# Lobby reception and guide robot

**Who needs it and why**
- Offices, banks and hotels want a wheeled robot in the shape of a standing woman. It greets visitors, answers by voice and screen, gestures with both arms and leads the way.
- Volume: 100 a year.

**Size and place**
- 1.4 to 1.8 m tall, and at most 55 kg, so that two people can lift it.
- Passes an 800 mm doorway with its arms down, and turns on the spot within 800 mm.
- Visitors touch the screen while standing, so the base may reach at most 150 mm in front of the middle of the screen's face.
- Indoors, 10 to 35 °C, on hard floors and ramps up to 1:12.

**Duty**
- 8 hours on a charge at 55 W on average; 24 V system.
- Leads at 0.5 m/s or more. Stops within 250 mm on a level floor, also when staff press the emergency stop.
- Arms wave, point and rise overhead. Each hand holds 0.5 kg in any pose.
- Carries the operators' 10.1 inch touch panel: 252 x 172 x 16 mm, VESA 75 mount, M4.

**Safety**
- Never drives off a step.
- Stands still on the ramp without power, and one person can then roll it away.
- A hand caught in the elbow or under the arm feels at most 150 N.
- Raised arms don't drop when the power fails.
- No cables outside.

**Service**
- Battery and electronics can be reached with the robot standing.

**Maker**
- A small robot builder. No injection moulds at this volume, and no fibre laminating in the house.

## Design

**What the brief asks of the structure**

I reckon with 48 kg, 0.6 m/s and a 1:12 ramp. The ramp pulls with 48 x 9.81 / 12 = 39 N. With forearm, hand and payload level, the elbow carries (0.4 x 0.11 + 0.3 x 0.32 + 0.5 x 0.343) x 9.81 = 3.1 N m. The shoulder carries 3.1 + 1.2 x 9.81 x 0.2 + 0.6 for the upper arm = 6.1 N m. These masses are estimates.

**1. Turning on the spot, with toes near the screen**

Two driven wheels stand near the middle, with six castors round them. A steered axle couldn't turn within 800 mm. The base is a triangle with three round lobes and a nearly straight side in front, so its edge lies 135 mm ahead of the middle of the screen's face. A round base reaching as far as the lobes (315 mm) would put it 207 mm ahead. The price is stability: between front and rear castors, the tipping edge runs only 167 mm from the robot's axis, and up to 22 mm less as the castors swivel.

**2. Keeping the tyres down at a ramp's foot**

The castors span 450 mm. With rigid wheels, the tyres would hang 9 mm clear at the foot of the ramp. So each 150 mm hub motor sits in a milled carrier on two 10 mm rods, with 14 mm of travel down and 10 up. Two springs of 29 N and 32 N of wheel and carrier load each tyre with 90 N. At the ramp's foot 78 N remain, so climbing needs a friction of 39 / 156 = 0.25.

**3. Standing still without power**

Each motor has a spring-applied brake of 2 N m. Together they hold 2 x 2 / 0.075 = 53 N against the ramp's 39 N. A button on the back frees them while it is held, even with the robot switched off.

**4. A spine carries the load, not the skin**

A load-bearing shell would have to come off for every repair. Instead, a 4 mm steel chassis plate and deck carry a 60 x 60 x 3 mm steel column. Above it come an aluminium waist plate, four rods and a 6 mm chest plate. The loom runs inside the column, and the electronics hang on its front and back.

The five large shells are vacuum-formed from ABS, 3.3 mm thick. Plugs suit 100 a year; moulds and laminating are ruled out. Skirt and torso are front and back halves with 3 degrees of draft. From 20 to 35 °C the 435 mm skirt grows by about 0.5 mm, and a 2 mm gap under the waist band takes that up.

**5. Seeing legs, bags and steps**

A lidar at head height would miss a bag. Mine scans 113 mm above the floor, through a 26 mm slot with two dark panes. Two infrared rangers look down at the floor about 280 mm ahead of the front castor stems. Cliff sensors guard turns, and a third ranger looks back.

**6. Arms that wave, with their cables inside**

Each arm has swing, side lift, upper-arm turn, elbow and wrist, plus the grip. Without the upper-arm turn, the elbow would only fold toward the body.

| Joint | Needs, N m | Rated, N m |
|---|---|---|
| Swing | 6.1 | 10 |
| Side lift | 6.1 | 7.5 |
| Upper-arm turn | 3.1 | 3.6 |
| Elbow | 3.1 | limited to 3.5 |
| Wrist, load 20 mm off its axis | 0.1 | 0.5 |

- **Swing:** a servo on the axis would block the cable. It sits 79 mm below and drives a hollow shaft through a 66:42 gear pair: 7.5 x 66 / 42 x 0.9 = 10.6 N m. Two 6805 bearings carry the shaft, and the pinion has bearings of its own.
- **Lift and elbow:** forks grip the servo at both ends. The shoulder's is S355 steel, for a 12 N m peak; the elbow's is aluminium.
- **Upper-arm turn:** a crossed roller bearing carries the arm, so the servo only turns it. The 4.5 mm lead lies round the spindle, and metal stops protect it.
- **Head:** it turns on the same joint, and nods in the same cradle.

**7. Caught hands and failing power**

The elbow's torque limit gives 3.5 / 0.038 = 92 N at the cuff's bevel and 3.5 / 0.027 = 130 N beside the barrel. Toward the body, the lift's servo is limited to 3 N m, or 65 N at the cuff's lip; only with the arm above the level does the controller add what its weight asks. Where an arm or forearm sinks onto the hand, its weight comes on top. With the full limit, a raised arm's loaded forearm would press with (3.5 + 3.1) / 0.027 = 240 N as it folds downward, so there the controller allows the elbow's servo a downward push of only 0.5 N m. Brakes in every arm joint would add weight to the arms. Instead, a relay loads the servos' supply with a resistor when the 12 V fail, so that the motors damp the fall.

The emergency stop has two loops. One opens the drives' contactor; the other closes the brakes and takes away the enable signals. Computer and screen stay on.

**Bought parts**

- Hub motors, castors, a 24 V 20 Ah battery, motor driver, computer and 12 V converter.
- Lidar, other sensors, the panel, bus servos, bearings and connectors.
- Servo holes and ratings must be checked against the make that is ordered.

**Making, at 100 a year**

- **Large shells:** formed over plugs, routed, drilled in jigs and painted.
- **Small covers, bezels, face and hands:** printed in tough resin. This allows double curves and screw bosses without tooling.
- **Plates, forks and cradles:** laser-cut and bent, so each stays one thickness with open flanges.
- **Shafts, housings and gears:** turned, with seats and faces cut in one chucking where they must run true; the gears' teeth are hobbed.
- **Shoulder brackets:** milled, with both seats bored in one set-up to set the gears' centres.

**Assembly and service**

1. Fit castors, lidar and battery straps to the chassis plate. Add wheel units, rods and springs, and close them with the deck and column.
2. Mount the electronics and plug in the loom.
3. Lower the base shell over the column; add knee ring, waist plate and band.
4. Build the chest with its shoulder drives, bolt it to the rods, and add the neck.
5. Build the arms on the bench, links onto the servos first. Flange holes take up the servos' width error.
6. Fit arms and head, then torso shells, skirt, battery and its door.

For service, the skirt comes off with six screws. Computer and converter are then in reach; motor driver and controller sit lower, inside the base, and lift out through the knee ring with their plates. The 140 x 110 mm battery slides out through a 152 x 124 mm doorway at the back.

**Check against the brief**

- Height: met, 1,600 mm.
- Mass: 45 kg is the budget, and the pieces add up to an estimated 48 kg. Under 55 kg; to be weighed.
- Doorway: met, about 620 mm across the hands. Turning circle: met, about 670 mm; to be worked out again with the bigger back and the contact strip.
- Base ahead of the screen's middle: met, 135 mm, and at most 150 mm with the contact strip.
- Temperature: met for the skirt's gap; electronics to be tested.
- Ramps: met for torque (39 x 0.075 / 2 = 1.5 N m a wheel, 5 rated) and travel (9 mm, with 10 up and 14 down); grip on the operators' floors to be tested.
- 8 hours: met with a new battery, but barely. A tenth of the charge is kept for freeing the brakes, so 25.6 x 20 x 0.9 = 461 Wh stand against 55 x 8 = 440 Wh. Once the battery has lost a twentieth of its capacity, this is missed. A 24 Ah pack would do down to four fifths (442 Wh); whether one fits has to be worked out.
- Speed: met on the level, 0.6 m/s; missed down a ramp, where it keeps to 0.35 m/s.
- Stopping on the level: met by calculation. Brakes alone need 0.6 x 0.05 + 0.6² / (2 x 53 / 48) = 0.19 m, if the tyres grip with 53 / 180 = 0.3; to be tested on the operators' floors.
- Arm movements: met; the swing reaches 180 degrees.
- 0.5 kg a hand: met at the arm's joints as drawn, with only 0.4 N m to spare at the elbow. The drag of the elbow's sleeve must stay below that; to be tested. The grip gives 0.5 / 0.072 = 7 N at the fingertips; to be tested.
- Panel: met, VESA 75.
- Steps: ahead, the brakes' 0.19 m stay within the rangers' 0.28 m; to be tested. The cliff sensors all sit in front, so whether they see an edge beside the robot before a turning castor gets there has to be worked out.
- Standing on the ramp: met for brake torque; grip to be tested. Rolling away: met while the battery has charge; a dead one leaves 53 N of brake drag, or 53 + 39 = 92 N up the ramp, so the brakes need a release by hand as well.
- Caught hand: met by calculation at the elbow, if the servo's torque limit proves at most 15 % out when measured, with 130 N on a hanging arm, and (0.5 + 3.1) / 0.027 = 133 N where a raised arm's loaded forearm folds downward. Under the arm: 65 N, but a level arm's weight would make it (3 + 6.1) / 0.046 = 198 N. How high the arm can be when it catches a hand has to be worked out and tested; past 150 N, the lift's downward push must be cut too.
- Power failure: arms sink instead of stopping, and should do so slowly; how fast, with the servos ordered, has to be worked out and tested.
- Cables inside: missed over short runs in the elbows' crooks and in the groove round a bent elbow, where a finger can reach them. Each elbow needs a loose cloth sleeve right round it, whose cut and fixing have to be worked out. The rest runs inside. Behind the screen and under the shoulders' hoods a finger would reach the cables too, so a printed duct leads them from the chest to the screen, and each hood has a floor. Beside a raised arm, that floor leaves a gap of 8 mm at most.
- Service while standing: met.

Weak spots:

- A push of about an eighth of its weight at the shoulder can tip it on the level, in the worst direction: 145 / 1,215 = 0.12. On a ramp, less is enough. The rear castors must stand farther apart and farther back under a bigger back; how far, within the 800 mm turning circle and the wheels' travel of 10 mm up and 14 down, has to be worked out and tested with pushes, on the ramp too.
- Going down the ramp at full speed, the brakes alone need about 0.65 m, so the controller lets it go down at 0.35 m/s at most: 0.35 x 0.05 + 0.35² / (2 x (53 - 39) / 48) = 0.23 m. That misses the 0.5 m/s you ask for, and stays open: it takes stronger brakes, with tyres that grip enough for them, or your word that the lower speed will do there.
- The arm's lead needs a cycle test.
- There is no bumper. The base's rim needs a contact strip that stops the wheels, at most 150 - 135 = 15 mm thick in front. So thin a strip only helps if the sensors have already slowed the robot to 0.1 m/s near people: 0.1 x 0.05 + 0.1² / (2 x 53 / 48) = 0.01 m. Which strip still gives way by 10 mm once it has switched, and how it passes the battery's door, has to be worked out with the bigger back.

The model that follows doesn't yet have the wider base, the contact strip, the elbows' sleeves or a way to free the brakes by hand. The first two keep people from being hurt, and hidden cables and rolling away without power are safety demands of yours, so all four hold up the release.

design.py (build123d, millimetres) builds the pieces and their assembly, and ends with product, the parts list, where each made piece names the folder of its shop programs. Its other words: bodies: what moves as one, the first standing still; joins: how the copies of a body hold; joints: a tree, each at 0 in the pose drawn; stops: copies that meet at the end of a range; loops: pins that close a linkage; couples: gears, screws, belts and cables; rolls: how it runs on the floor; springs: their two ends; cables: drawn only; order: each copy with the way it comes from, and how far; show: about six seconds of the product at work; along: threaded on before the wire is fixed; yearly: how many are made in a year; spec: the ratings, loads, sizes and flows of such a product; drives: what moves each axis; tools: tool points with their payload. Part 1 of 6:

FILE: design.py
import functools
import math
from bisect import bisect

from build123d import *


# ================================================================ sizes: the skin
SHELL = 3.3
COVER = 2  # wall of the printed covers
FORM_LEAN = math.tan(math.radians(3))  # draft at the side seams
SEAM = 0.2  # between formed halves; half of it above and below them
PAST_SEAM = 7  # how far a half shell's plug runs on
BOND = 0.15  # room for adhesive under trim
RIM_Z, KNEE_Z, KNEE_FLAT_R, KNEE_HOLE_D = 50, 402.3, 119, 190
RING_Z, SKIRT_Z, BAND_Z, WAIST_Z, TORSO_Z = 405.3, 408.3, 845, 851, 896
SKIRT_TOP = BAND_Z - 2  # the gap under the band's edge takes up the errors of column, posts and shells, and the skirt's growth when warm
SKIRT_PAD = (40, 5, 3)  # foam in that gap, which presses the skirt down on the knee ring
LIP_H, LIP_T, LIP_GAP = 6, 2.5, 0.6  # hidden lips that skirt and torso close round; the felt tape that fills the gap is left off
SEAM_STRIP_Z, SEAM_STRIP_ANGLES, SEAM_STRIP_T, SKIRT_SCREWS = (450, 770), (-7, 14), 3, [(z, 10) for z in (470, 610, 750)]
FLANK_STRIP_Z, FLANK_SCREWS = (1026, 1092), [(z, 9) for z in (1040, 1080)]  # between the loudspeaker's holes and the servo's notch
SHOULDER_STRIP_X, SHOULDER_STRIP_ANGLES, SHOULDER_STRIP_SCREW, SHOULDER_ROUND = (90, 138), (-18, 12), (114, -12), 100  # degrees forward of the seam, on that radius
# Base: height, radius at the three lobes, radius at the flanks, y of the middle
BASE_ROWS = [(20, 317, 243, -42), (60, 314, 240, -42), (100, 309, 233, -42), (135, 296, 218, -42), (165, 277, 201, -40), (200, 243, 180, -32),
             (250, 186, 153, -19), (300, 149, 135, -8), (350, 130, 126, -2), (402, 124, 123, 0), (420, 122, 122, 0)]
# Ovals: height, half width, y of the front, y of the back, fullness (2 is an ellipse), and x of the middle where it wanders
SKIRT_ROWS = [(380, 123, -122, 122, 2.1), (410, 123, -122, 122, 2.1), (470, 125, -120, 121, 2.1), (540, 132, -118, 121, 2.2), (600, 143, -118, 123, 2.3),
              (660, 158, -120, 127, 2.4), (715, 165, -120, 128, 2.4), (760, 161, -115, 123, 2.4), (800, 149, -104, 110, 2.5), (845, 126, -84, 84, 2.7), (880, 110, -70, 70, 2.7)]
BELLY_Z, BELLY_HALF, BELLY_CURVE, BELLY_RISE, BELLY_EDGE = 683, 125, 87, 3, 26
TORSO_ROWS = [(850, 126, -84, 84, 2.7), (890, 127, -85, 85, 2.7), (950, 131, -88, 87, 2.8), (1000, 135, -92, 89, 2.9), (1050, 141, -99, 94, 2.9), (1100, 150, -104, 99, 2.9),
              (1160, 157, -106, 101, 3), (1215, 161, -102, 98, 3), (1255, 162, -89, 90, 3), (1278, 153, -73, 79, 2.9), (1293, 126, -56, 67, 2.6), (1302, 92, -39, 52, 2.3),
              (1309, 50, -21, 29, 2)]
CHEST_FLAT, BACK_FLAT = 100, 92  # flats for the screen bracket and the stop button
HAIR_ROWS = [(1385, 78, -85, 69, 2.2), (1395, 82, -89, 73, 2.2), (1430, 91, -99, 83, 2.2), (1470, 96, -105, 89, 2.2), (1505, 97, -106, 91, 2.2), (1540, 90, -98, 84, 2.1),
             (1570, 71, -79, 65, 2), (1590, 44, -52, 36, 2), (1597, 26, -34, 18, 2), (1600, 12, -20, 4, 2)]
FACE_ROWS = [(1384, 11, -78, -62, 2), (1388, 24, -84, -50, 2), (1398, 38, -89, -35, 2.1), (1415, 49, -93, -20, 2.2), (1440, 57, -95, -10, 2.3), (1470, 60, -94, -6, 2.4),
             (1500, 60, -94, -6, 2.4), (1530, 58, -90, -6, 2.4)]
# Lips and nose: height, half width, how far they stand out
FEATURE_ROWS = [(1380, 14, 0), (1408, 14, 0), (1417, 22, 2), (1422, 25, 1), (1427, 23, 2), (1437, 16, 0), (1443, 18, 1), (1453, 20, 15), (1461, 17, 13), (1475, 13, 7), (1494, 12, 0), (1530, 12, 0)]
UPPER_ARM_ROWS = [(-195, 24, -34, 34, 4.5, 0), (-172, 24, -34, 34, 4.5, 0), (-145, 25, -35, 35, 4, 0), (-120, 28, -36, 36, 3.3, -1), (-95, 34, -35, 35, 2.5, -3),
                  (-77, 37, -33, 33, 2.2, -4), (-70, 37, -33, 33, 2.2, -4)]
FOREARM_ROWS = [(-255, 21.5, -25, 25, 2.4), (-248, 21.5, -25, 25, 2.4), (-175, 23, -28, 28, 2.7), (-110, 24, -33, 33, 3.2), (-52, 24.5, -36, 36, 4), (-45, 24.5, -36, 36, 4)]
PALM_ROWS = [(-118, 13, -41, 41, 5, 6), (-90, 14.5, -41, 41, 5, 6), (-62, 15, -39, 38, 4.2, 6), (-42, 15.5, -33, 32, 3.2, 4), (-22, 14.5, -25, 25, 2.5, 1), (-8, 12, -19, 19, 2.2, 0),
             (-1, 14, -20, 20, 2.2, 0)]
THUMB_BALL_ROWS = [(-80, 15, -31, -17, 2, -15), (-72, 24, -35, -13, 2.3, -19), (-58, 24, -33, -7, 2.3, -15), (-35, 16, -25, 0, 2.2, -8), (-12, 8, -13, 3, 2, -2)]

# ================================================================ sizes: screws and bearings
CLEAR = {2: 2.4, 2.5: 2.9, 3: 3.4, 4: 4.5, 5: 5.5, 6: 6.6, 10: 11}
PITCH = {2: 0.4, 2.5: 0.45, 3: 0.5, 4: 0.7, 5: 0.8, 6: 1, 10: 1.5}
PILOT = {2.2: 1.7, 2.9: 2.3}  # for thread-forming screws
BEARING_6805, BEARING_6802, BEARING_6806, BEARING_688 = (25, 28.8, 37, 7), (15, 17.9, 24, 5), (30, 34.2, 42, 7), (8, 10.6, 16, 5)  # bore, inner ring, outside, width
# The crossed roller bearing of the turning joints
ROLLER_D = 25  # bore
ROLLER_OD = 41  # outer diameter
ROLLER_B = 8  # width
ROLLER_PITCH = 32.7  # rollers' circle
ROLLER_ROLLER = 3.0  # roller diameter, about
ROLLER_SEAM = 41  # diameter at which the split shows
JOURNAL, SEAT, BEARING_W = BEARING_6805[0], BEARING_6805[2], BEARING_6805[3]
TIGHT, SLIP = 0.01, 0.02  # a k5 journal or an M7 seat; a g6 shaft in an H7 bore
INNER_LAND, OUTER_LAND = 28.5, 34  # shoulders that touch one ring only
CLIP_GROOVE, CLIP_T, CLIP_SLOT = 23.9, 1.2, 1.3  # DIN 471, 25 x 1.2
STUB_CLIP_GROOVE, STUB_CLIP_T, STUB_CLIP_SLOT = 7.6, 0.8, 0.9  # DIN 471, 8 x 0.8
CLIP_FORM, STUB_CLIP_FORM = (3, 4.4, 4.2, 2), (1.5, 3.2, 1, 1.2)  # width at the back and at the lugs, gap, eyes
BORE_CLIP = (25.2, 2.8)  # the groove of DIN 472, 24 x 1.2; width of a ring without inward lugs
LEAD = 0.5  # lead-in chamfers
CLINCH_HOLE, NUT_PLATE_GAP = 4.2, 0.2  # for an M3 clinch nut; adhesive under a bonded nut plate

# ================================================================ sizes: base, all but its skin
BASE_Y = BASE_ROWS[0][3]
CHASSIS_Z, PLATE = 70, 4
CHASSIS_TOP = CHASSIS_Z + PLATE
CHASSIS_LOBE, CHASSIS_R = 160, 140
DECK_Z, DECK_Y, DECK_LOBE, DECK_R = 199, -34, 122, 95
DECK_TOP = DECK_Z + PLATE
WHEEL_D, WHEEL_W, WHEEL_X, WHEEL_Y, AXLE_D, AXLE_FLAT = 150, 46, 165, -10, 16, 6.5
WHEEL_Z = WHEEL_D / 2
CARRIER_X, CARRIER_T, CARRIER_L, CARRIER_LUG, CARRIER_LOW, CARRIER_TOP = 122, 30, 120, 36, 20, 55  # low and top: from the axle
DROOP, BUMP, ROD_PITCH, ROD_D, ROD_HEAD, BUSH_D, BUSH_L = 14, 10, 90, 10, 14, 16, 10
CARRIER_SEAT = CHASSIS_TOP + DROOP - WHEEL_Z
# 29 N each: a tyre bears with 90 N on the level, and with 78 N at the foot of the ramp. The castors keep 290 N, and lift at 59 N m of pitch, where the tyres slip too.
SPRING_D, SPRING_WIRE, SPRING_COILS, SPRING_FREE = 22, 1.6, 12, 113
WHEEL_BRAKE = 2  # N m: the ramp asks for 1.5; together they pull with 53 N, which pitches it with 25 N m, and which a push at the hips overcomes
SPRING_L = DECK_Z - WHEEL_Z - CARRIER_TOP
AXLE_SCREW_X = (-7, 7)
RODS = [(s * CARRIER_X, WHEEL_Y + k * ROD_PITCH / 2) for s in (1, -1) for k in (-1, 1)]
CASTORS = [(s * x, y) for x, y in ((100, -244), (250, -128), (84, 206)) for s in (1, -1)]  # two under each lobe, as far out as the rim covers them; it drives on slopes to 1:12
CASTOR_D, CASTOR_W, CASTOR_TRAIL, CASTOR_HEAD, CASTOR_CUP, CASTOR_T, CASTOR_KING, CASTOR_HUB, CASTOR_PIN = 50, 18, 22, 36, 4, 2, 12, 22, 6
DECK_POSTS = [(s * x, y) for x, y in ((140, -118), (82, 105)) for s in (1, -1)]
SHELL_POSTS = [(x, y) for x in (-76, 76) for y in (-76, 76)]
BATTERY, BATTERY_Y, BATTERY_PLAY = (140, 184, 110), 10, 0.5  # it slides in from the back, under two straps
STRAP_T, STRAP_W, STRAP_FOOT, STRAP_YS, STRAP_HOLES = 1.5, 30, 24, (-65, 50), [(s * (BATTERY[0] / 2 + 15), 0) for s in (-1, 1)]
BATTERY_PAD, PAD_SQUEEZE, PAD_Z = (56, 36, 6), 2, 28  # foam, pressed on both ends of the pack
BATTERY_ANGLE, STOP_FOOT, CLAMP_FOOT = (60, 50, 3), 30, 136  # width, height, thickness; the clamp's foot brings its screws out to the door
CLIFF_SENSORS, CLIFF_D, CLIFF_Z, CLIFF_NUT = [(222, -210), (0, -245), (-222, -210)], 12, (52, 90), (17, 4)  # nut: flats, height
LIDAR_Y, LIDAR_HOLES = -190, [(0, 28), (24, -14), (-24, -14)]
SLOT_Z, SLOT_H, SLOT_HALF, SLOT_SAW, SLOT_SAW_OUT = 113, 26, 57.5, 60, 14  # half: degrees from straight ahead
BEZEL_W, BEZEL_T, BEZEL_HALF, BEZEL_SCREWS = 10, 2.5, 60, (6, 30, 58.5)
WINDOW_T = 3  # the dark pane behind the slot
SONARS, SONAR_PITCH, SONAR_DIP = [(193, -90), (156, -32), (156, -148)], 22, 39  # height and angle of each pair; the dip in their seats takes out the bell's slope
SONAR_SEAT, SONAR_WEB, TRANSDUCER = (18, 9, 22.6), 14, (10, 7)  # seat: hole, depth, ring; width of the web between its rings; transducer: diameter, length
SONAR_D, SONAR_HOLE, BODY_SENSOR_Z = 15.8, 16, 431
# The rangers look down past the bell, at the floor 300 ahead of the front castors and 320 behind the rear ones. From 0.6 m/s the motors stop it in 100, the brakes alone in 195.
RANGER_Z, RANGER_D, RANGER_DIP, RANGER_SUNK = 350, 10, 40, 1.5
RANGERS = {-90: [(-7.3, -18), (7.3, 18)], 90: [(0, 0)]}  # front and rear: degrees from the middle at which each sits, and in which it looks
RANGER_BEZEL, RANGER_PLUG = (42, 4, 16), (56, 8)  # bezel: height, thickness, half angle; its plug: width, depth
RANGER_WAY = (34, 136, 4)  # sawn in the shell: height, and the saw's distance from the axis and run to each side
COUPLING, COUPLING_PLUG, KNEE_COUPLINGS, DOOR_COUPLING = (24, 18, 14), (13, 8, 4), [(-12, 460), (12, 460)], (168, 90, -1.5)  # at the knee: y, z; on the door: height, angle, out
SENSOR_UNIT, SENSOR_UNIT_Z, SENSOR_PAD, SENSOR_SOCKETS = (70, 44, 14), 262, (60, 36, 2), (-15, -5, 5, 15)
HATCH_W, HATCH_Y, HATCH_R = 90, (146, 186), 6
PANEL_Z, PANEL_HALF, PANEL_T, PANEL_THREAD, PANEL_BOSS = (212, 318), 23, 2.5, 16, (4, 3)
PANEL_SCREWS, PANEL_UNITS = [(z, a) for z, d in ((219, 14), (311, 15)) for a in (90 - d, 90 + d)], [(256, 84), (256, 96)]
DOORWAY, DOORWAY_Z, DOOR_Z, DOOR_HALF = (152, 124, 10), 130, (58, 202), 24  # doorway: width, height, corner radius
DOOR_SCREWS = [(z, a) for z, d in ((75, 20), (178, 21)) for a in (90 - d, 90 + d)]
DOCK_STUDS, DOCK_EYE, REAR_SONARS = [(120, 85), (120, 95)], (95, 90), [(95, 78), (95, 102)]
RIM_SCREWS = [(SLOT_Z - (SLOT_H + BEZEL_W) / 2, a) for a in (60, 120, -60, -120)]  # the front two pass through the bezel, and hold the strip under the slot
RIM_BRACKET, RIM_TAB = (3, 16, 30, 22), 5  # thickness, width, foot, hole; height above its screw
CONTACTOR_AT, FUSE_AT, EAR_PITCH, CONTACTOR, FUSE, TERMINALS = (-32, 100), (32, 100), 46, (30, 42), (26, 24), [(x, y) for x in (-9, 9) for y in (-6, 6)]
DECK_WAYS, DECK_WAY_D = [(93, -10), (-93, -10), (0, -112), (-62, 128), (62, 128)], 30
COLUMN, COLUMN_WALL, FLANGE, FLANGE_T, FLANGE_BOLTS, LOOM_D = 60, 3, 104, 6, 84, 40
COLUMN_Z, COLUMN_TOP = DECK_TOP + FLANGE_T, WAIST_Z - FLANGE_T
COLUMN_WAYS, COLUMN_WAY_D, COLUMN_SCREWS = (400, 610), 30, [(x, z) for x in (-16, 16) for z in (418, 578)]  # screws: all above the knee ring
RACK, RACK_Z, BOX_Z, BOX_HOLES, STANDOFF = (104, 366, 3), 405, (320, 490), (90, 120), 8
CONTROLLER, BOARD_T, BOX_SOCKETS, BOX_SOCKET_Z = (100, 130), 1.6, (-36, -12, 12, 36), 14
TERMINAL_STRIP = (92, 16, 9)
STOP_PLUG_PITCH = 3  # Micro-Fit 3.0, for stop button and contactor
CONTROLLER_PORTS = {**{f"cliff {k + 1}": (13 * k - 32.5, -56) for k in range(len(CLIFF_SENSORS))}, "release button": (9, -56), "door": (27, -56),
                    "left brake": (-41, -40), "right brake": (41, -40), "body sensor": (40, -26), "wheel bus": (-39, -26), "servo bus": (-42, -13), "pack": (-40, 1), "contactor": (40, 0),
                    "stop button": (39, 14), "computer": (-38, 14), "screen": (-41, 28), "light": (41, 28), "converter": (-41, 42), "sensor unit": (40, 42), "supply": (-20, 56), "power switch": (20, 56)}

# ================================================================ sizes: torso, all but its skin
WAIST_PLATE, WAIST_SHELF, BAND_SCREWS = (216, 136, 55), (190, 112, 43), [(102, 0), (-102, 0), (0, 62), (0, -62)]
WAIST_TOP = WAIST_Z + PLATE
TORSO_RODS = [(x, y) for x in (-72, 72) for y in (-36, 36)]
CHEST_TOP, CHEST_T = 1100, 6
CHEST_Z = CHEST_TOP - CHEST_T
CHEST_WAYS, CHEST_WAY_D = [(x, y) for x in (30, -30) for y in (-44, 44)], 25
CHEST_BRACKET, CHEST_SCREWS = (80, 100, 28, 4), [(x, z) for x in (-28, 28) for z in (25, 85)]  # width, height, foot, thickness
CHEST_FOOT_HOLES, SCREEN_WAY = [(-28, 20), (28, 20)], (55, 20, 26)  # way: height, hole for the grommet, room round it
HUB, HUB_HOLES = (84, 60), (74, 50)
HUB_PORTS = {"supply": (0, 0), "servo bus": (21, 22), "left arm": (35, 3), "right arm": (-35, 3), "left swing": (21, -22), "neck": (0, -22), "right swing": (-21, 22)}
SPEAKER_X, SPEAKER_AT, SPEAKER_D, SPEAKER_EARS, SPEAKER_BRACKET = 88, (-6, 976), 62, 74, (3, 40, 28)  # bracket: thickness, width, foot
SPEAKER_FOOT_HOLES = [(70, -16), (70, 4)]
GRILLE_D, GRILLE_PITCH, GRILLE_R = 4.2, (12, 20), (38, 46)
SCREEN, SCREEN_AT, SCREEN_TILT, DISPLAY, VESA = (252, 172, 16), (0, -135, 1181), 16, (218, 128), 75  # VESA 75 mount, M4
SCREEN_PLATE, SCREEN_SIDE_SCREWS, SCREEN_SIDE_OUT, SCREEN_SOCKET = (104, 94, 19, 3), (-38, 12), 13, (-16, 36)  # plate: width, height, leg, thickness; socket: y, opening
SCREEN_PLAY, SCREEN_PIN = 1.6, (4, 6)  # the plate is screwed to the left cheek, and floats on shoulder screws in the right one: their diameter, length
SCREEN_DUCT = (44, 63)  # round the cables behind the screen: width, height of its middle over the chest plate
STOP_Z, STOP_D, STOP_COLLAR, STOP_HEAD, STOP_RISE, STOP_TRAVEL, STOP_BARREL, STOP_DEEP = 1064, 22, (29.5, 11), (40, 19), 39, 5, 13, 47
RELEASE_AT = (60, BACK_FLAT, 1150)  # the button that frees the wheel brakes while it is held
MIC_Z, MIC_D = 1276, 8
NECK_HOLE, NECK_HOLE_Y = (156, 130, 60), 8  # width, depth, corner radius

# ================================================================ sizes: servos
# length, width, height, axis from the short end, rows of side holes from the axis, their pitch, their thread, horn, its hole circle and thread; the holes are those of no one make
LARGE = dict(l=65, w=30, h=48, end=15, rows=(20, 42), pitch=24, screw=3, horn=24, circle=16, horn_screw=3)
MEDIUM = dict(l=40, w=30, h=38, end=12, rows=(0, 20), pitch=24, screw=3, horn=20, circle=14, horn_screw=2.5)
SMALL = dict(l=32, w=20, h=26, end=10, rows=(0, 14), pitch=14, screw=2)
HORN_TOP, STUB_D, STUB_L, STUB_FLAT, STUB_FLAT_L = 3.5, 5, 8, 2, 4
SOCKET, SOCKET_ROW, SOCKET_OUT = (11, 12, 7), 26, 3.5  # the bus sockets, back to back: width, length, height
BUS_PLUG, SMALL_PLUG = (8.5, 7, 3), (7, 4, 3)  # 2 x 2 poles at 3 mm, 8.5 A; 4 poles at 1.5 mm, 2 A
LEAD_D, HAND_LEAD_D = 4.5, 3  # 2 x 0.75 mm2 and a pair; 4 x 0.25 mm2
FACE_HOLES, END_HOLES = [(x, y) for x in (-10, 10) for y in (36, 46)], (-16, 16)
SERVO_PLAY = 0.4  # in a bent cradle; the servo's round edges lead it in, and the screws draw the thin legs up to it

# ================================================================ sizes: shoulder and arm
SHOULDER_X, SHOULDER_Z, LIFT_POSE, ELBOW_POSE, UPPER_ARM, FOREARM = 223, 1215, 9, 3, 200, 248
SHOULDER_HOLE_D, SERVO_NOTCH = 112, (74, 1106)  # notch: width, lower edge
WEB_X, WEB_W, WEB_T, WEB_TOP, WEB_THREAD = 124, 100, 10, SHOULDER_Z + 36, 12
WEB_FOOT_HOLES, SPIGOT = [(WEB_X - WEB_T / 2, y) for y in (-40, 0, 40)], (41, 3)  # spigot of the swing housing: diameter, depth
MODULE, GEAR_TEETH, PINION_TEETH, GEAR_W, BACKLASH, GEAR_X = 1.5, 66, 42, 8, 0.08, 101
MESH_ANGLE = 2.5 * 360 / GEAR_TEETH  # a gap of the gear looks at the pinion
CENTRES = MODULE * (GEAR_TEETH + PINION_TEETH) / 2
PINION_Y, PINION_Z = CENTRES * math.sin(math.radians(MESH_ANGLE)), SHOULDER_Z - CENTRES * math.cos(math.radians(MESH_ANGLE))
GEAR_HUB, KEY, KEY_L, KEY_DEPTH, SHAFT_BORE, SHAFT_END_X, BEARING_SPAN, HOUSING_BOLTS = (40, 20), 4, 16, 2.5, 14, 85, 26, 40  # a small key, to leave the hollow shaft its wall
BRIDGE_T, BRIDGE_SPACER, BRIDGE_REACH, BRIDGE_ANGLE = 6, (4.3, 8, 20), 38.5, 47  # spacer: bore, outside, length
SWING_RANGE, STOP_PIN, STOP_PIN_R, STOP_PIN_OUT, STOP_OVERRUN = (-40, 180), (5, 12), 40, 4, 3  # the stop pins meet 3 degrees past each end of the range
HOOD_X, HOOD_D, HOOD_T, HOOD_TUBE, HOOD_CLEAR, CAP_D, CAP_Y = 162, 104, 5, 34, 32, 52, 37.5
FORK_HOLES, FORK_W, FORK_T, FORK_BOSS_D, SHEET = [(x, y) for x in (-8, 8) for y in (-17, 17)], 30, 3, 46, 2
FORK_GAP = LARGE["h"] / 2 + HORN_TOP
KNUCKLE_R, CUFF_R, CUFF_Z, CUFF_BUMP, CUFF_RINGS = 31, 33, -76, (42, 36, -48), (-47, -56)
KNUCKLE_SLIT, KNUCKLE_SLIT_ANGLE = [(0.4, -3), (2, -18), (0.4, -45)], 36  # half width and height; degrees from the outer side
ELBOW_RIB = [(0, -33), (2.5, -36), (2.5, -38), (0, -47)]  # across the cuff's outer side: rise and height
CRADLE_Z, CRADLE_W, CRADLE_LEG, CRADLE_HOLES = -56, 40, 22, [(x, y) for x in (-7, 7) for y in (-15.5, 15.5)]
CRADLE_LEG_W, CRADLE_EAR = 33, 23  # the legs are narrower than the floor's ears, so that the arm's lead passes between them and the cuff
TURN_Z, TURN_HOUSING, TURN_HOLES, TURN_LAND, RETAINER_T = -79, (58, 10), [(x, y) for x in (-23, 23) for y in (-9, 9)], 36, 3
TURN_WAYS, TURN_WAY_R, TURN_WAY_W = (-65, -115), 25.5, 6  # open notches, into which the neck's leads are laid with their plugs on: angles, radius, width
TURN_WINDOW, TURN_WINDOW_BEVEL = (50, 130), 1  # opposite them and as deep, for an arm's lead to slant through: angles, chamfer of its upper edge
TURN_COIL = [(28, 205, -61), (28, 255, -67), (30, 290, -64), (29, 330, -49), (33, 20, -40), (28, 60, -55), (29, 80, -77)]  # that lead, 193 long: radius, angle and height of its corners
SPINDLE_END, SPINDLE_BORE, SPINDLE_FLOOR, SPINDLE_FLANGE = -86, 19.5, 3, 6  # the cradle's screws end within the flange, off the lead
TURN_SERVO_Z = SPINDLE_END - HORN_TOP
ARM_TURN_RANGE, WRIST_RANGE = (-30, 150), (-90, 120)
HOUSING_LUG_D, SPINDLE_LUG_D, SPINDLE_LUG = 30.5, 34, (180, 30)  # a lug on each is the turn's end stop; the spindle's: its middle and its width, in degrees
LUG_H, LUG_ROOT, LUG_RELIEF_D = 1.7, 1, 36.5  # flush with the housing, under the lead; a relief keeps them off the bearing
SPINDLE_HOLE_R, SPINDLE_STEP = math.hypot(*CRADLE_HOLES[-1]), math.degrees(math.atan2(*CRADLE_HOLES[-1]))  # an arm's spindle sits one hole round under its cradle, which sets the stop for its side
TURN_TRAVEL = 2 * (90 - SPINDLE_STEP - ARM_TURN_RANGE[0] + STOP_OVERRUN)
LINK_W, LINK_FLANGE, LINK_END, CROSS_Z, CROSS_T, CROSS_Y = 34, (28.5, 6.5, 8), -187, -140, 8, 29.5  # flange: reach, and its cut corners
LINK_ELBOW_HOLES = [(s * LARGE["pitch"] / 2, row - UPPER_ARM) for s, row in zip((1, -1), LARGE["rows"])]
ELBOW_R, ELBOW_Y, ELBOW_CUFF, ELBOW_WEB, ELBOW_COVER_HOLES = 27, 38, (21, -33, -52), -36, (-21, 21)  # cuff: half width, top, bottom
ELBOW_DRUM, ELBOW_GROOVE, ELBOW_SLOT = (21, 16.5, 8), 8, (140, 322)  # the lead's drum: radius, outer side, corner; its groove's width, and where that is open
CROOK, CROOK_LIP, CUFF_BEVEL = [(0, ELBOW_R + 0.6), (-19, 34), (-25, 43)], (4.7, 7), 6  # the upper cover's edge, from the elbow's axis; its lip's width and height
BLOCK, BLOCK_HOLES, BLOCK_SIDE_Z, ELBOW_WAY_D = (20, 32, 28), (-12, 12), -61, 14
WRIST_SERVO_Z, TENON_Z, WRIST_HOUSING, TENON_HOLES, WRIST_SCREW_Z, FOREARM_SEAMS = -185, -210, (38, -222, -242), (-12.5, 12.5), -228, (-172, -236)
WRIST_SHAFT, WRIST_WINDOW, LINK_WINDOW, HAND_SCREW_Z = (-186, -268, 9), (8, -196, -210), (16, 27, -201.5), -9  # shaft: top, end, bore
WRIST_PIN, WRIST_PIN_R, WRIST_PIN_Z, WRIST_LUG_Z = (3, 6), 5, -212, -214  # the stop pin in the shaft, the radius of its inner end, and the foot of the housing's lug that it meets
WRIST_TRAVEL = 2 * (WRIST_RANGE[1] + STOP_OVERRUN)  # alike both ways, so that one housing serves both hands
WRIST_BEARING_Z, WRIST_COLLAR, WRIST_BORE, HAND_FUSE, HAND_FUSE_Z = -238.5, 16.5, 17.5, (6, 6, 16), 5  # fuse: its size, its height over the elbow's axis
HAND_PLUG, HAND_PLUG_FLANGE, HAND_PLUG_NOSE, HAND_SOCKET_L = (8.8, 6), (11, 1), (5, 6.5), 16  # the connector in the wrist: diameters and lengths
KNUCKLES_AT, KNUCKLES_TILT, FINGER_PITCH, FINGER_FIRST = (6, 0, -100), 10, 16, -28
FINGER_YS, FINGER_PIN = [FINGER_FIRST + n * FINGER_PITCH for n in range(4)], (2, 16)  # a cross pin bears on its finger with 13 MPa at the grip's peak
FINGER_BONES, THUMB_BONES = [(31, 6, 15), (22, 22, 14), (19, 22, 13)], [(20, 0, 16), (18, -14, 15)]  # length, curl, thickness
THUMB_AT, THUMB_WAY, THUMB_PEG = (-38, -25, -71), (-0.62, -0.08, -0.78), (10, 12)
PRINT_FIT = 0.3  # what a printed socket is wider than what goes into it
GRIP_SERVO_Y, GRIP_LINK, CRANK_R, CRANK_T, CRANK_POSE, GRIP_LINK_T, KNUCKLE_SHAFT_L, CRANK_WASHER = 24, 30, 6.5, 4, 20, 1.2, 80, (2.2, 6, 0.5)

# ================================================================ sizes: neck and head
COLLAR_Z, COLLAR_T, COLLAR_GAP, NECK_TOP, NECK_DECK, TUBE_D, TUBE_WALL = 1286, 6, 4, 1386, (94, RETAINER_T), 70, 2
COLLAR_TOP = COLLAR_Z + COLLAR_T
NECK_POSTS, AERIALS = [(52, -8), (-52, -8), (0, 53)], [(47, -29), (-47, -29)]
AERIAL_H = 70  # the chin passes over their tips as the bowed head turns
STRUT_D, STRUT_TOP_R, STRUTS = 12, 41.5, [(-90, 44), (38, 64), (142, 64)]  # angle, radius at the foot
LIGHT_RING, LIGHT_HOLES, LIGHT_BOSS, LIGHT_PORT = (62, 20), [(24, 0), (-24, 0)], 5, (0, 15)
NECK_Z = NECK_TOP + NECK_DECK[1] - TURN_Z  # the head turns on the same joint as an upper arm
NOD_Z = NECK_Z + CRADLE_Z + SHEET + 4 + MEDIUM["l"] - MEDIUM["end"]
HEAD_WEB_Y, HEAD_WEB_TOP, HAIR_SCREWS, FACE_SCREWS = -32, 1522, [(x, z) for z in (1494, 1514) for x in (-13, 13)], [(-14, 1482), (14, 1482)]
HAIR_Z, HAIR_WALL, FACE_WINDOW, FACE_BACK, JAW_R = 1395, 2.5, (57, 63, 1521), -42, 67  # window: half width below and above, top
HAIR_POST, HAIR_RIB, HAIR_LIP = (9, 15, 6), 3, (6, 5)  # post: width, depth, reach under its lower screw; the lip along rim and cheeks: depth, width
VISOR_Z, VISOR_HALF, VISOR_T, VISOR_NOTCH, VISOR_FALL = (1470, 1530), 67, 3, (34, 14), 9  # fall: degrees, of the top edge toward the ears
VISOR_END = (70, 4, 1495)  # the hollow in each end: radius, depth, height
CAMERA_Z, CAMERA_Y, CAMERA_HOLES = 1505, -82, (-11, 11)

UP, DOWN, FRONT, BACK, LEFT, RIGHT = (Vector(v) for v in ((0, 0, 1), (0, 0, -1), (0, -1, 0), (0, 1, 0), (1, 0, 0), (-1, 0, 0)))
ON, HANG = (Align.CENTER, Align.CENTER, Align.MIN), (Align.CENTER, Align.CENTER, Align.MAX)


# ================================================================ surfaces
def between(rows, z):
    """The row at height z, on curves that pass through the given rows and never overshoot them."""
    k = min(max(bisect([r[0] for r in rows], z) - 1, 0), len(rows) - 2)

    def slope(j, i):
        p, q = ((rows[m + 1][i] - rows[m][i]) / (rows[m + 1][0] - rows[m][0]) for m in (max(j - 1, 0), min(j, len(rows) - 2)))
        return 2 * p * q / (p + q) if p * q > 0 else 0

    h = rows[k + 1][0] - rows[k][0]
    t = (z - rows[k][0]) / h
    return [(1 + 2 * t) * (1 - t) ** 2 * rows[k][i] + t * (1 - t) ** 2 * h * slope(k, i) + t * t * (3 - 2 * t) * rows[k + 1][i] + t * t * (t - 1) * h * slope(k + 1, i)
            for i in range(1, len(rows[0]))]


def base_form(z, t):
    """The base's three-lobed surface at height z and angle t."""
    lobe, flank, y = between(BASE_ROWS, z)
    r = (lobe + flank) / 2 - (lobe - flank) / 2 * math.sin(3 * t)
    return Vector(r * math.cos(t), y + r * math.sin(t), z)


def oval(rows, side=0):
    """The surface through oval rows. side -1 is a front half and 1 a back half, with draft, running on straight past the seam at y = 0."""
    def form(z, t):
        half, front, back, n, x = (*between(rows, z), 0)[:5]
        c, s = math.cos(t), math.sin(t)
        full = (abs(c) ** n + (max(s * side, 0) if side else abs(s)) ** n) ** (1 / n)
        middle, depth = {0: ((front + back) / 2, (back - front) / 2), -1: (0, -front), 1: (0, back)}[side]
        y = depth * s / full
        return Vector(x + (half - FORM_LEAN * side * y) * c / full, middle + y, z)
    return form


def eased(f):
    f = min(max(f, 0), 1)
    return f * f * (3 - 2 * f)


def skirt_form(side):
    """A skirt half; the front has a raised belly with a U-shaped lower edge."""
    def form(z, t):
        p = oval(SKIRT_ROWS, side)(z, t)
        edge = BELLY_Z + BELLY_CURVE * (p.X / BELLY_HALF) ** 2
        rise = eased((z - edge) / BELLY_EDGE + 0.5) * eased((BAND_Z - z) / BELLY_CURVE) * eased(-p.Y / BELLY_CURVE)
        return p + FRONT * BELLY_RISE * rise
    return form if side < 0 else oval(SKIRT_ROWS, side)


def closed_skirt_form(z, t):
    return skirt_form(1 if math.sin(t) > 0 else -1)(z, t)


def closed_torso_form(z, t):
    return oval(TORSO_ROWS, 1 if math.sin(t) > 0 else -1)(z, t)


def shoulder_form(x, t):
    """The top of the left shoulder, laid on its side so that its sections stand across the seam: height, forward, outward."""
    y, (low, high) = -SHOULDER_ROUND * t, (TORSO_ROWS[k][0] for k in (8, -1))
    for _ in range(36):
        z = (low + high) / 2
        half, front, back, n = between(TORSO_ROWS, z)
        low, high = (z, high) if (x / (half - FORM_LEAN * abs(y))) ** n + (y / (back if y > 0 else front)) ** n < 1 else (low, z)
    return Vector(z, -y, x)


def face_form(z, t):
    """The mask with its nose and lips; its points crowd toward the front."""
    p, (half, rise) = oval(FACE_ROWS)(z, t - 0.7 * math.cos(t)), between(FEATURE_ROWS, z)
    return p + FRONT * rise * eased(1 - abs(p.X) / half) * (math.sin(t) < 0)


def normal(form, z, t):
    return (form(z, t + 0.002) - form(z, t - 0.002)).cross(form(z + 0.1, t) - form(z - 0.1, t)).normalized()


def under(form, z, t, wall):
    """The point at height z that lies one wall inside the surface (outside, if the wall is negative)."""
    if not wall:
        return form(z, t)
    source = z
    for _ in range(4):
        source = z + wall * normal(form, source, t).Z
    p = form(source, t) - normal(form, source, t) * wall
    return Vector(p.X, p.Y, z)


def steps(start, end, count):
    return [start + (end - start) * k / count for k in range(count + 1)]


def levels(rows, start, end, count):
    """Heights at even steps along the outline, so that a loft doesn't bulge where the outline turns."""
    fine = steps(start, end, 400)
    run = [0]
    for a, b in zip(fine, fine[1:]):
        run.append(run[-1] + math.hypot(b - a, between(rows, b)[0] - between(rows, a)[0]))
    return [fine[min(bisect(run, s) - 1, 400)] for s in steps(0, run[-1] * 1.000001, count)]


def arc(form, z, start, end, wall, count):
    return Edge.make_spline([under(form, z, t, wall) for t in steps(start, end, count)], parameters=list(range(count + 1)))


def outline(form, z, wall=0, count=24):
    points = [under(form, z, t, wall) for t in steps(math.pi / 2, 2.5 * math.pi, count)[:-1]]
    return Wire([Edge.make_spline(points, periodic=True, parameters=list(range(count + 1)))])


def skin(form, heights, wall=0, count=24):
    """A smooth solid through the surface's outlines; with a wall, the room inside it."""
    return Solid.make_loft([outline(form, z, wall, count) for z in heights])


def half_skin(form, side, heights, wall=0, count=24):
    """The same for a front or back half; its room runs a little past the seam."""
    start, pasts = 0 if side > 0 else math.pi, [math.atan(PAST_SEAM / abs(form(z, side * math.pi / 2).Y)) * bool(wall) for z in heights]
    arcs = [arc(form, z, start - past, start + math.pi + past, wall, count) for z, past in zip(heights, pasts)]
    return Solid.make_loft([Wire([a, Edge.make_line(a @ 1, a @ 0)]) for a in arcs])


def patch(form, heights, angles, inner, outer, count=12):
    """A piece of trim that follows the surface between two angles, from inner to outer above it."""
    wires = []
    for z in heights:
        a, b = (arc(form, z, *map(math.radians, angles), -out, count) for out in (outer, inner))
        wires.append(Wire([a, Edge.make_line(a @ 1, b @ 1), b, Edge.make_line(b @ 0, a @ 0)]))
    return Solid.make_loft(wires)


def halves_prism(rows, z, wall, z0, z1):
    """An upright prism on the outline that two formed halves have at height z."""
    edges = []
    for side in (-1, 1):
        points = [under(oval(rows, side), z, side * t, wall) for t in steps(0, math.pi, 16)]
        points[0], points[-1] = (Vector(s * abs(points[0].X), 0, z) for s in (1, -1)) if not edges else (edges[0] @ 0, edges[0] @ 1)
        edges.append(Edge.make_spline(points, parameters=list(range(17))))
    return Solid.extrude(Face(Wire(edges)).translate((0, 0, z0 - z)), (0, 0, z1 - z0))


# ================================================================ features
def frame(origin, z, y=None):
    """A place whose z axis points along z, and its y axis along y."""
    return Location(Plane(origin, z_dir=z) if y is None else Plane(origin, x_dir=Vector(y).cross(Vector(z)), z_dir=z))


def on_skin(form, z, angle, out=0):
    """A place square to the surface, standing out from it."""
    n = normal(form, z, math.radians(angle))
    return frame(form(z, math.radians(angle)) + n * out, n, (UP - n * n.Z).normalized())


def grid(across, along):
    return [(x, y) for x in (-across / 2, across / 2) for y in (-along / 2, along / 2)]


def polar(r, angle):
    return r * math.cos(math.radians(angle)), r * math.sin(math.radians(angle))


def horn_holes(servo):
    return [polar(servo["circle"] / 2, a) for a in (45, 135, 225, 315)]


def level(points, z, way=UP):
    return [frame((x, y, z), way) for x, y in points]


def lifted(places, by):
    return [at * Pos(0, 0, by) for at in places]


def holes(d, places, depth):
    """Holes that run from each place against its z axis."""
    with Locations(*places):
        Cylinder(d / 2, depth, align=HANG, mode=Mode.SUBTRACT)


def tapped(d, places, depth):
    """Blind threads, drilled three pitches deeper."""
    holes(d, places, depth)
    holes(d - PITCH[d], places, depth + 3 * PITCH[d])


def pierce(d, points):
    """Round holes in the sketch that is being drawn."""
    with Locations(*points):
        Circle(d / 2, mode=Mode.SUBTRACT)


def section(points):
    """A turned piece's half section (radius, z), ready to revolve."""
    return Face(Wire.make_polygon([(r, 0, z) for r, z in points]))


def sector(r, middle, span):
    """A slice of a circle; middle and span are angles."""
    with BuildLine() as border:
        rim = CenterArc((0, 0), r, middle - span / 2, span)
        Polyline(rim @ 1, (0, 0), rim @ 0)
    return Face(border.wire())


def folded(corners, thick):
    """The section of a bent strip: the corners run along one face, the metal lies to their left, and the inside radius is one thickness."""
    points = [Vector(*c) for c in corners]
    lefts = [UP.cross((b - a).normalized()) for a, b in zip(points, points[1:])]
    others = [p + (a + b) * thick / (1 + a.dot(b)) for p, a, b in zip(points, lefts[:1] + lefts, lefts + lefts[-1:])]
    face = Face(Wire.make_polygon(points + others[::-1]))
    for k in range(1, len(points) - 1):
        inside, outside = (others[k], points[k]) if lefts[k - 1].cross(lefts[k]).Z > 0 else (points[k], others[k])
        for corner, radius in ((inside, thick), (outside, 2 * thick)):
            face = face.fillet_2d(radius, [face.vertices().sort_by_distance(corner)[0]])
    return face


def lobed(distance, radius):
    """A triangle with round corners, one of them at the back."""
    corners = [polar(distance + 2 * radius, a) for a in (90, 210, 330)]
    face = Face(Wire.make_polygon(corners))
    return face.fillet_2d(radius, face.vertices())


def toothed(teeth):
    """An involute spur gear's outline, 20 degrees, with a tooth on +x."""
    pitch_r = MODULE * teeth / 2
    base_r, root_r, tip_r = pitch_r * math.cos(math.radians(20)), pitch_r - 1.25 * MODULE, pitch_r + MODULE

    def half_tooth(r):
        involute = lambda radius: math.tan(a := math.acos(min(base_r / radius, 1))) - a
        return math.degrees((math.pi * MODULE / 2 - BACKLASH) / (2 * pitch_r) + involute(pitch_r) - involute(r))

    edges, radii = [], steps(root_r, tip_r, 4)
    for middle in steps(0, 360, teeth)[:-1]:
        rise, fall = ([polar(r, middle + s * half_tooth(r)) for r in radii] for s in (-1, 1))
        edges += [Edge.make_spline([Vector(p) for p in rise]), Edge.make_three_point_arc(rise[-1], polar(tip_r, middle), fall[-1]), Edge.make_spline([Vector(p) for p in fall[::-1]]),
                  Edge.make_three_point_arc(fall[0], polar(root_r, middle + 180 / teeth), polar(root_r, middle + 360 / teeth - half_tooth(root_r)))]
    return Face(Wire(edges))


# ================================================================ base: shells and trim
def base_body(wall, bottom):
    """The bell up to its flat top, whose edge is bevelled for the sheet to be drawn over it."""
    top, r = KNEE_Z - wall, KNEE_FLAT_R - wall * math.tan(math.pi / 8)
    bevel = Solid.make_cone(r + top - bottom, r, top - bottom, Plane.XY.offset(bottom))
    return skin(base_form, levels(BASE_ROWS, 28, 414, 26), wall, 36) & bevel


def slot_saw(angle):
    """Where the middle of the slitting saw stands, that many degrees from straight ahead."""
    t = math.radians(angle - 90)
    n = normal(base_form, SLOT_Z, t)
    return base_form(SLOT_Z, t) + Vector(n.X, n.Y).normalized() * SLOT_SAW_OUT


SLOT_SAW_END = SLOT_HALF - 4
BEZEL_SPOTS = [(SLOT_Z + k * (SLOT_H + BEZEL_W) / 2, a - 90) for a in BEZEL_SCREWS for k in (-1, 1)]
BEZEL_SPOTS += [(z, -180 - a) for z, a in BEZEL_SPOTS]
BEZEL_BOLTS = [spot for spot in BEZEL_SPOTS if spot not in RIM_SCREWS]

BASE_SCREWS = [on_skin(base_form, z, a) for z, a in BEZEL_BOLTS + RIM_SCREWS + PANEL_SCREWS + DOOR_SCREWS]
SONAR_PAIR = [Pos(s * SONAR_PITCH / 2, 0, 0) for s in (-1, 1)]
TRANSDUCERS = [at * Pos(0, -0.5, -0.5) * Rot(SONAR_DIP, 0, 0) for at in SONAR_PAIR]  # their faces, in the seat
BASE_HOLES = [(SONAR_SEAT[0], [on_skin(base_form, z, a) * at for z, a in SONARS for at in SONAR_PAIR]), (CLEAR[3], BASE_SCREWS)]  # diameter, and where in the wall
WINDOW_BACK = SHELL + BOND + WINDOW_T


def make_base_shell():
    ends = [slot_saw(s * SLOT_SAW_END) for s in (-1, 1)]
    with BuildPart() as shell:
        add(base_body(0, RIM_Z))
        add(base_body(SHELL, RIM_Z - 10), mode=Mode.SUBTRACT)
        with BuildSketch(Plane.XY.offset(SLOT_Z)):  # the lidar's slot
            Polygon((0, BASE_Y), *[(p.X, p.Y) for p in (ends[0], ends[0] + FRONT * 150, ends[1] + FRONT * 150, ends[1])], align=None)
            with Locations(*[(p.X, p.Y) for p in ends]):
                Circle(SLOT_SAW / 2)
        extrude(amount=SLOT_H / 2, both=True, mode=Mode.SUBTRACT)
        with BuildSketch(Plane.XY.offset(KNEE_Z)):  # service opening
            with Locations((0, sum(HATCH_Y) / 2)):
                RectangleRounded(HATCH_W, HATCH_Y[1] - HATCH_Y[0], HATCH_R)
        extrude(amount=DECK_Z - KNEE_Z, mode=Mode.SUBTRACT)
        with BuildSketch(Plane.XZ.offset(-HATCH_Y[0])):  # the battery's doorway
            with Locations((0, DOORWAY_Z)):
                RectangleRounded(*DOORWAY)
        extrude(amount=-150, mode=Mode.SUBTRACT)
        holes(KNEE_HOLE_D, level([(0, 0)], KNEE_Z), 2 * SHELL)
        holes(CLEAR[5], level(SHELL_POSTS, KNEE_Z), 2 * SHELL)
        for d, places in BASE_HOLES:
            holes(d, lifted(places, 3), 10)
        with BuildSketch(Plane.XY.offset(RANGER_Z)):  # for the ranger bezels' plugs
            with Locations(*[polar(RANGER_WAY[1], angle) for angle in RANGERS]):
                SlotCenterToCenter(2 * RANGER_WAY[2], SLOT_SAW)
        extrude(amount=RANGER_WAY[0] / 2, both=True, mode=Mode.SUBTRACT)
    return shell.part


def make_slot_bezel_left():
    low, high = SLOT_Z - SLOT_H / 2, SLOT_Z + SLOT_H / 2
    spots = BEZEL_SPOTS[:len(BEZEL_SPOTS) // 2]
    with BuildPart() as bezel:
        add(patch(base_form, steps(low - BEZEL_W, high + BEZEL_W, 5), (-89.95, BEZEL_HALF - 90), 2 * BOND, BEZEL_T + 0.4))
        with BuildSketch(Plane.XY.offset(low)):
            with Locations((0, BASE_Y)):
                Polygon((0, 0), polar(500, -100), polar(500, SLOT_HALF - 90), align=None)
        extrude(amount=SLOT_H, mode=Mode.SUBTRACT)
        holes(CLEAR[3], [on_skin(base_form, z, a, 6) for z, a in spots], 10)
        holes(6.2, [on_skin(base_form, z, a, BEZEL_T + 3) for z, a in spots], 3)
    return bezel.part


def make_slot_bezel_right():
    with BuildPart() as bezel:
        add(make_slot_bezel_left())
        mirror(about=Plane.YZ, mode=Mode.REPLACE)
    return bezel.part


def make_slot_window_left():
    """Black to the eye and clear to the lidar; it shuts the slot, and ties the strip below it to the shell."""
    reach = SLOT_H / 2 + BEZEL_W + 1
    with BuildPart() as window:
        add(patch(base_form, steps(SLOT_Z - reach, SLOT_Z + reach, 5), (-89.95, BEZEL_HALF - 90), -WINDOW_BACK, -SHELL - BOND))
        holes(CLEAR[3], [on_skin(base_form, z, a) for z, a in BEZEL_BOLTS[:len(BEZEL_BOLTS) // 2]], 10)
        with Locations(on_skin(base_form, *RIM_SCREWS[2]) * Pos(0, RIM_TAB + 0.5, 0)):  # round the rim bracket
            Box(RIM_BRACKET[1] + 2, 20, 10, align=(Align.CENTER, Align.MAX, Align.MAX), mode=Mode.SUBTRACT)
    return window.part


def make_slot_window_right():
    with BuildPart() as window:
        add(make_slot_window_left())
        mirror(about=Plane.YZ, mode=Mode.REPLACE)
    return window.part


def ranger_seats(angle):
    """On each ranger's flange, z the way it looks."""
    aim = lambda turn: Vector(*polar(1, angle + turn), -math.tan(math.radians(RANGER_DIP)))
    return [frame(on_skin(base_form, RANGER_Z + 1, angle + off, -RANGER_SUNK).position, aim(turn)) for off, turn in RANGERS[angle]]


def ranger_bezel(angle):
    (height, thick, half), (width, deep) = RANGER_BEZEL, RANGER_PLUG
    plate = lambda inner, outer: patch(base_form, steps(RANGER_Z - height / 2, RANGER_Z + height / 2, 4), (angle - half, angle + half), inner, outer)
    with BuildPart() as bezel:
        add(plate(-deep, 1))  # the plug, which aims the rangers
        with Locations((0, 0, RANGER_Z)):
            Box(width, 400, RANGER_WAY[0] - 2 * PRINT_FIT, mode=Mode.INTERSECT)
        add(plate(BOND, thick))
        with Locations(*[on_skin(base_form, RANGER_Z, angle + off, 1.8) for off, _ in RANGERS[angle]]):  # a window for each
            Box(27, 31, 6, align=ON, mode=Mode.SUBTRACT)
        holes(RANGER_D + 3.4, lifted(ranger_seats(angle), 20), 20)
        holes(RANGER_D + 0.2, ranger_seats(angle), 25)
    return bezel.part


def make_ranger_bezel():
    return ranger_bezel(-90)


def make_rear_ranger_bezel():
    return ranger_bezel(90)


def make_sonar_seat():
    """Two rings that lie on the bell's slope, and hold their transducers level."""
    hole, deep, ring = SONAR_SEAT
    r = (hole - PRINT_FIT) / 2
    with BuildPart() as seat:
        for at in SONAR_PAIR:
            revolve(at * section([(0, -deep), (r - LEAD, -deep), (r, LEAD - deep), (r, 0), (ring / 2, 0), (ring / 2, 1), (r - 0.5, 3), (0, 3)]), at.z_axis)
        Box(SONAR_PITCH, SONAR_WEB, 3, align=ON)
        holes(TRANSDUCER[0] + 0.2, lifted(TRANSDUCERS, 15), 15 + TRANSDUCER[1])
        holes(TRANSDUCER[0] - 1.6, TRANSDUCERS, 20)  # the lead's plug passes the shoulder
    return seat.part


def make_service_panel():
    out, back = PANEL_BOSS
    with BuildPart() as panel:
        add(patch(base_form, steps(*PANEL_Z, 8), (90 - PANEL_HALF, 90 + PANEL_HALF), BOND, PANEL_T + 0.4))
        with Locations(*[on_skin(base_form, z, a, out) for z, a in PANEL_UNITS]):  # flat seats for switch and socket
            Cylinder(12.5, out + back, align=HANG)
        holes(PANEL_THREAD + 0.3, [on_skin(base_form, z, a, 8) for z, a in PANEL_UNITS], 16)
        holes(CLEAR[3], [on_skin(base_form, z, a, 6) for z, a in PANEL_SCREWS], 10)
        holes(6.2, [on_skin(base_form, z, a, PANEL_T + 3) for z, a in PANEL_SCREWS], 3)
    return panel.part


def make_battery_door():
    """It carries the dock's contacts and eye, and two ultrasonic sensors. Their leads end in one coupling on its back."""
    with BuildPart() as door:
        add(patch(base_form, steps(*DOOR_Z, 10), (90 - DOOR_HALF, 90 + DOOR_HALF), BOND, PANEL_T + 0.4))
        with Locations(on_skin(base_form, *DOOR_COUPLING)):  # a flat for the coupling
            Box(COUPLING[1] + 2, COUPLING[0] + 2, 2.5, align=ON)
        for d, spots in ((CLEAR[3], DOOR_SCREWS), (CLEAR[6], DOCK_STUDS), (RANGER_D + 0.2, [DOCK_EYE]), (SONAR_HOLE, REAR_SONARS)):
            holes(d, [on_skin(base_form, z, a, 6) for z, a in spots], 10)
        holes(6.2, [on_skin(base_form, z, a, PANEL_T + 3) for z, a in DOOR_SCREWS], 3)
    return door.part


def make_knee_ring():
    lip = SKIRT_ROWS[0][3] - SHELL - LIP_GAP
    with BuildPart() as ring:
        revolve(section([(KNEE_HOLE_D / 2, KNEE_Z), (KNEE_FLAT_R - 6, KNEE_Z), (KNEE_FLAT_R - 5, KNEE_Z + 0.5), (KNEE_FLAT_R + 2, KNEE_Z + 0.5), (125.3, KNEE_Z - 4), (126.5, KNEE_Z - 4),
                         (126.5, SKIRT_Z - 1), (125.5, SKIRT_Z), (lip, SKIRT_Z), (lip, SKIRT_Z + LIP_H), (lip - LIP_T, SKIRT_Z + LIP_H), (lip - LIP_T, RING_Z), (KNEE_HOLE_D / 2, RING_Z)]), Axis.Z)
        holes(CLEAR[5], level(SHELL_POSTS, RING_Z), 6)
    return ring.part


def skirt_body(side, wall):
    past = 4 * wall
    return half_skin(skirt_form(side), side, steps(SKIRT_Z + SEAM / 2 - past, SKIRT_TOP + past, 42), wall, 32 if side < 0 else 20)


def skirt_half(side):
    with BuildPart() as half:
        add(skirt_body(side, 0))
        add(skirt_body(side, SHELL), mode=Mode.SUBTRACT)
        split(bisect_by=Plane((0, side * SEAM / 2, 0), z_dir=BACK * side))
    return half.part


def make_skirt_front():
    with BuildPart() as skirt:
        add(skirt_half(-1))
        holes(SONAR_HOLE, [on_skin(skirt_form(-1), BODY_SENSOR_Z, -90, 3)], 10)
    return skirt.part


SKIRT_SPOTS = SKIRT_SCREWS + [(z, 180 - a) for z, a in SKIRT_SCREWS]
STRIP_BACK = SHELL + BOND + SEAM_STRIP_T


def make_skirt_back():
    with BuildPart() as skirt:
        add(skirt_half(1))
        holes(CLEAR[3], [on_skin(closed_skirt_form, z, a, 3) for z, a in SKIRT_SPOTS], 10)
    return skirt.part


def make_seam_strip_left():
    """Bonded into the skirt's front half; the back half is screwed to it."""
    with BuildPart() as strip:
        add(patch(closed_skirt_form, steps(*SEAM_STRIP_Z, 24), SEAM_STRIP_ANGLES, -STRIP_BACK, -SHELL - BOND, 9))
        holes(CLEAR[3], [on_skin(closed_skirt_form, z, a) for z, a in SKIRT_SCREWS], 10)
    return strip.part


def make_seam_strip_right():
    with BuildPart() as strip:
        add(make_seam_strip_left())
        mirror(about=Plane.YZ, mode=Mode.REPLACE)
    return strip.part


# ================================================================ base: chassis
def rim_seat(z, angle):
    """A rim bracket's place on the chassis (x outward), the height of its screw, and how far its tab leans in."""
    wall = on_skin(base_form, z, angle, -SHELL - 0.5)
    n = wall.z_axis.direction
    return frame((wall.position.X, wall.position.Y, CHASSIS_TOP), UP, UP.cross(n).normalized()), wall.position.Z - CHASSIS_TOP, math.asin(n.Z)


RIM_FEET = [rim_seat(*spot)[0] * Pos(-RIM_BRACKET[3], 0, 0) for spot in RIM_SCREWS]
STRAP_SEATS = level([(0, y) for y in STRAP_YS], CHASSIS_TOP)
# the faces of stop and clamp, y pointing away from the pack
PACK_ENDS = [Pos(0, BATTERY_Y, CHASSIS_TOP) * Rot(0, 0, turn) * Pos(0, BATTERY[1] / 2 + BATTERY_PAD[2] - PAD_SQUEEZE, 0) for turn in (180, 0)]


def angle_holes(foot):
    return [(s * (BATTERY_ANGLE[0] / 2 - 10), foot - 10) for s in (-1, 1)]


STRAP_FEET = [at * Pos(x, y) for at in STRAP_SEATS for x, y in STRAP_HOLES]
STOP_FEET, CLAMP_FEET = ([at * Pos(x, y) for x, y in angle_holes(foot)] for at, foot in zip(PACK_ENDS, (STOP_FOOT, CLAMP_FOOT)))
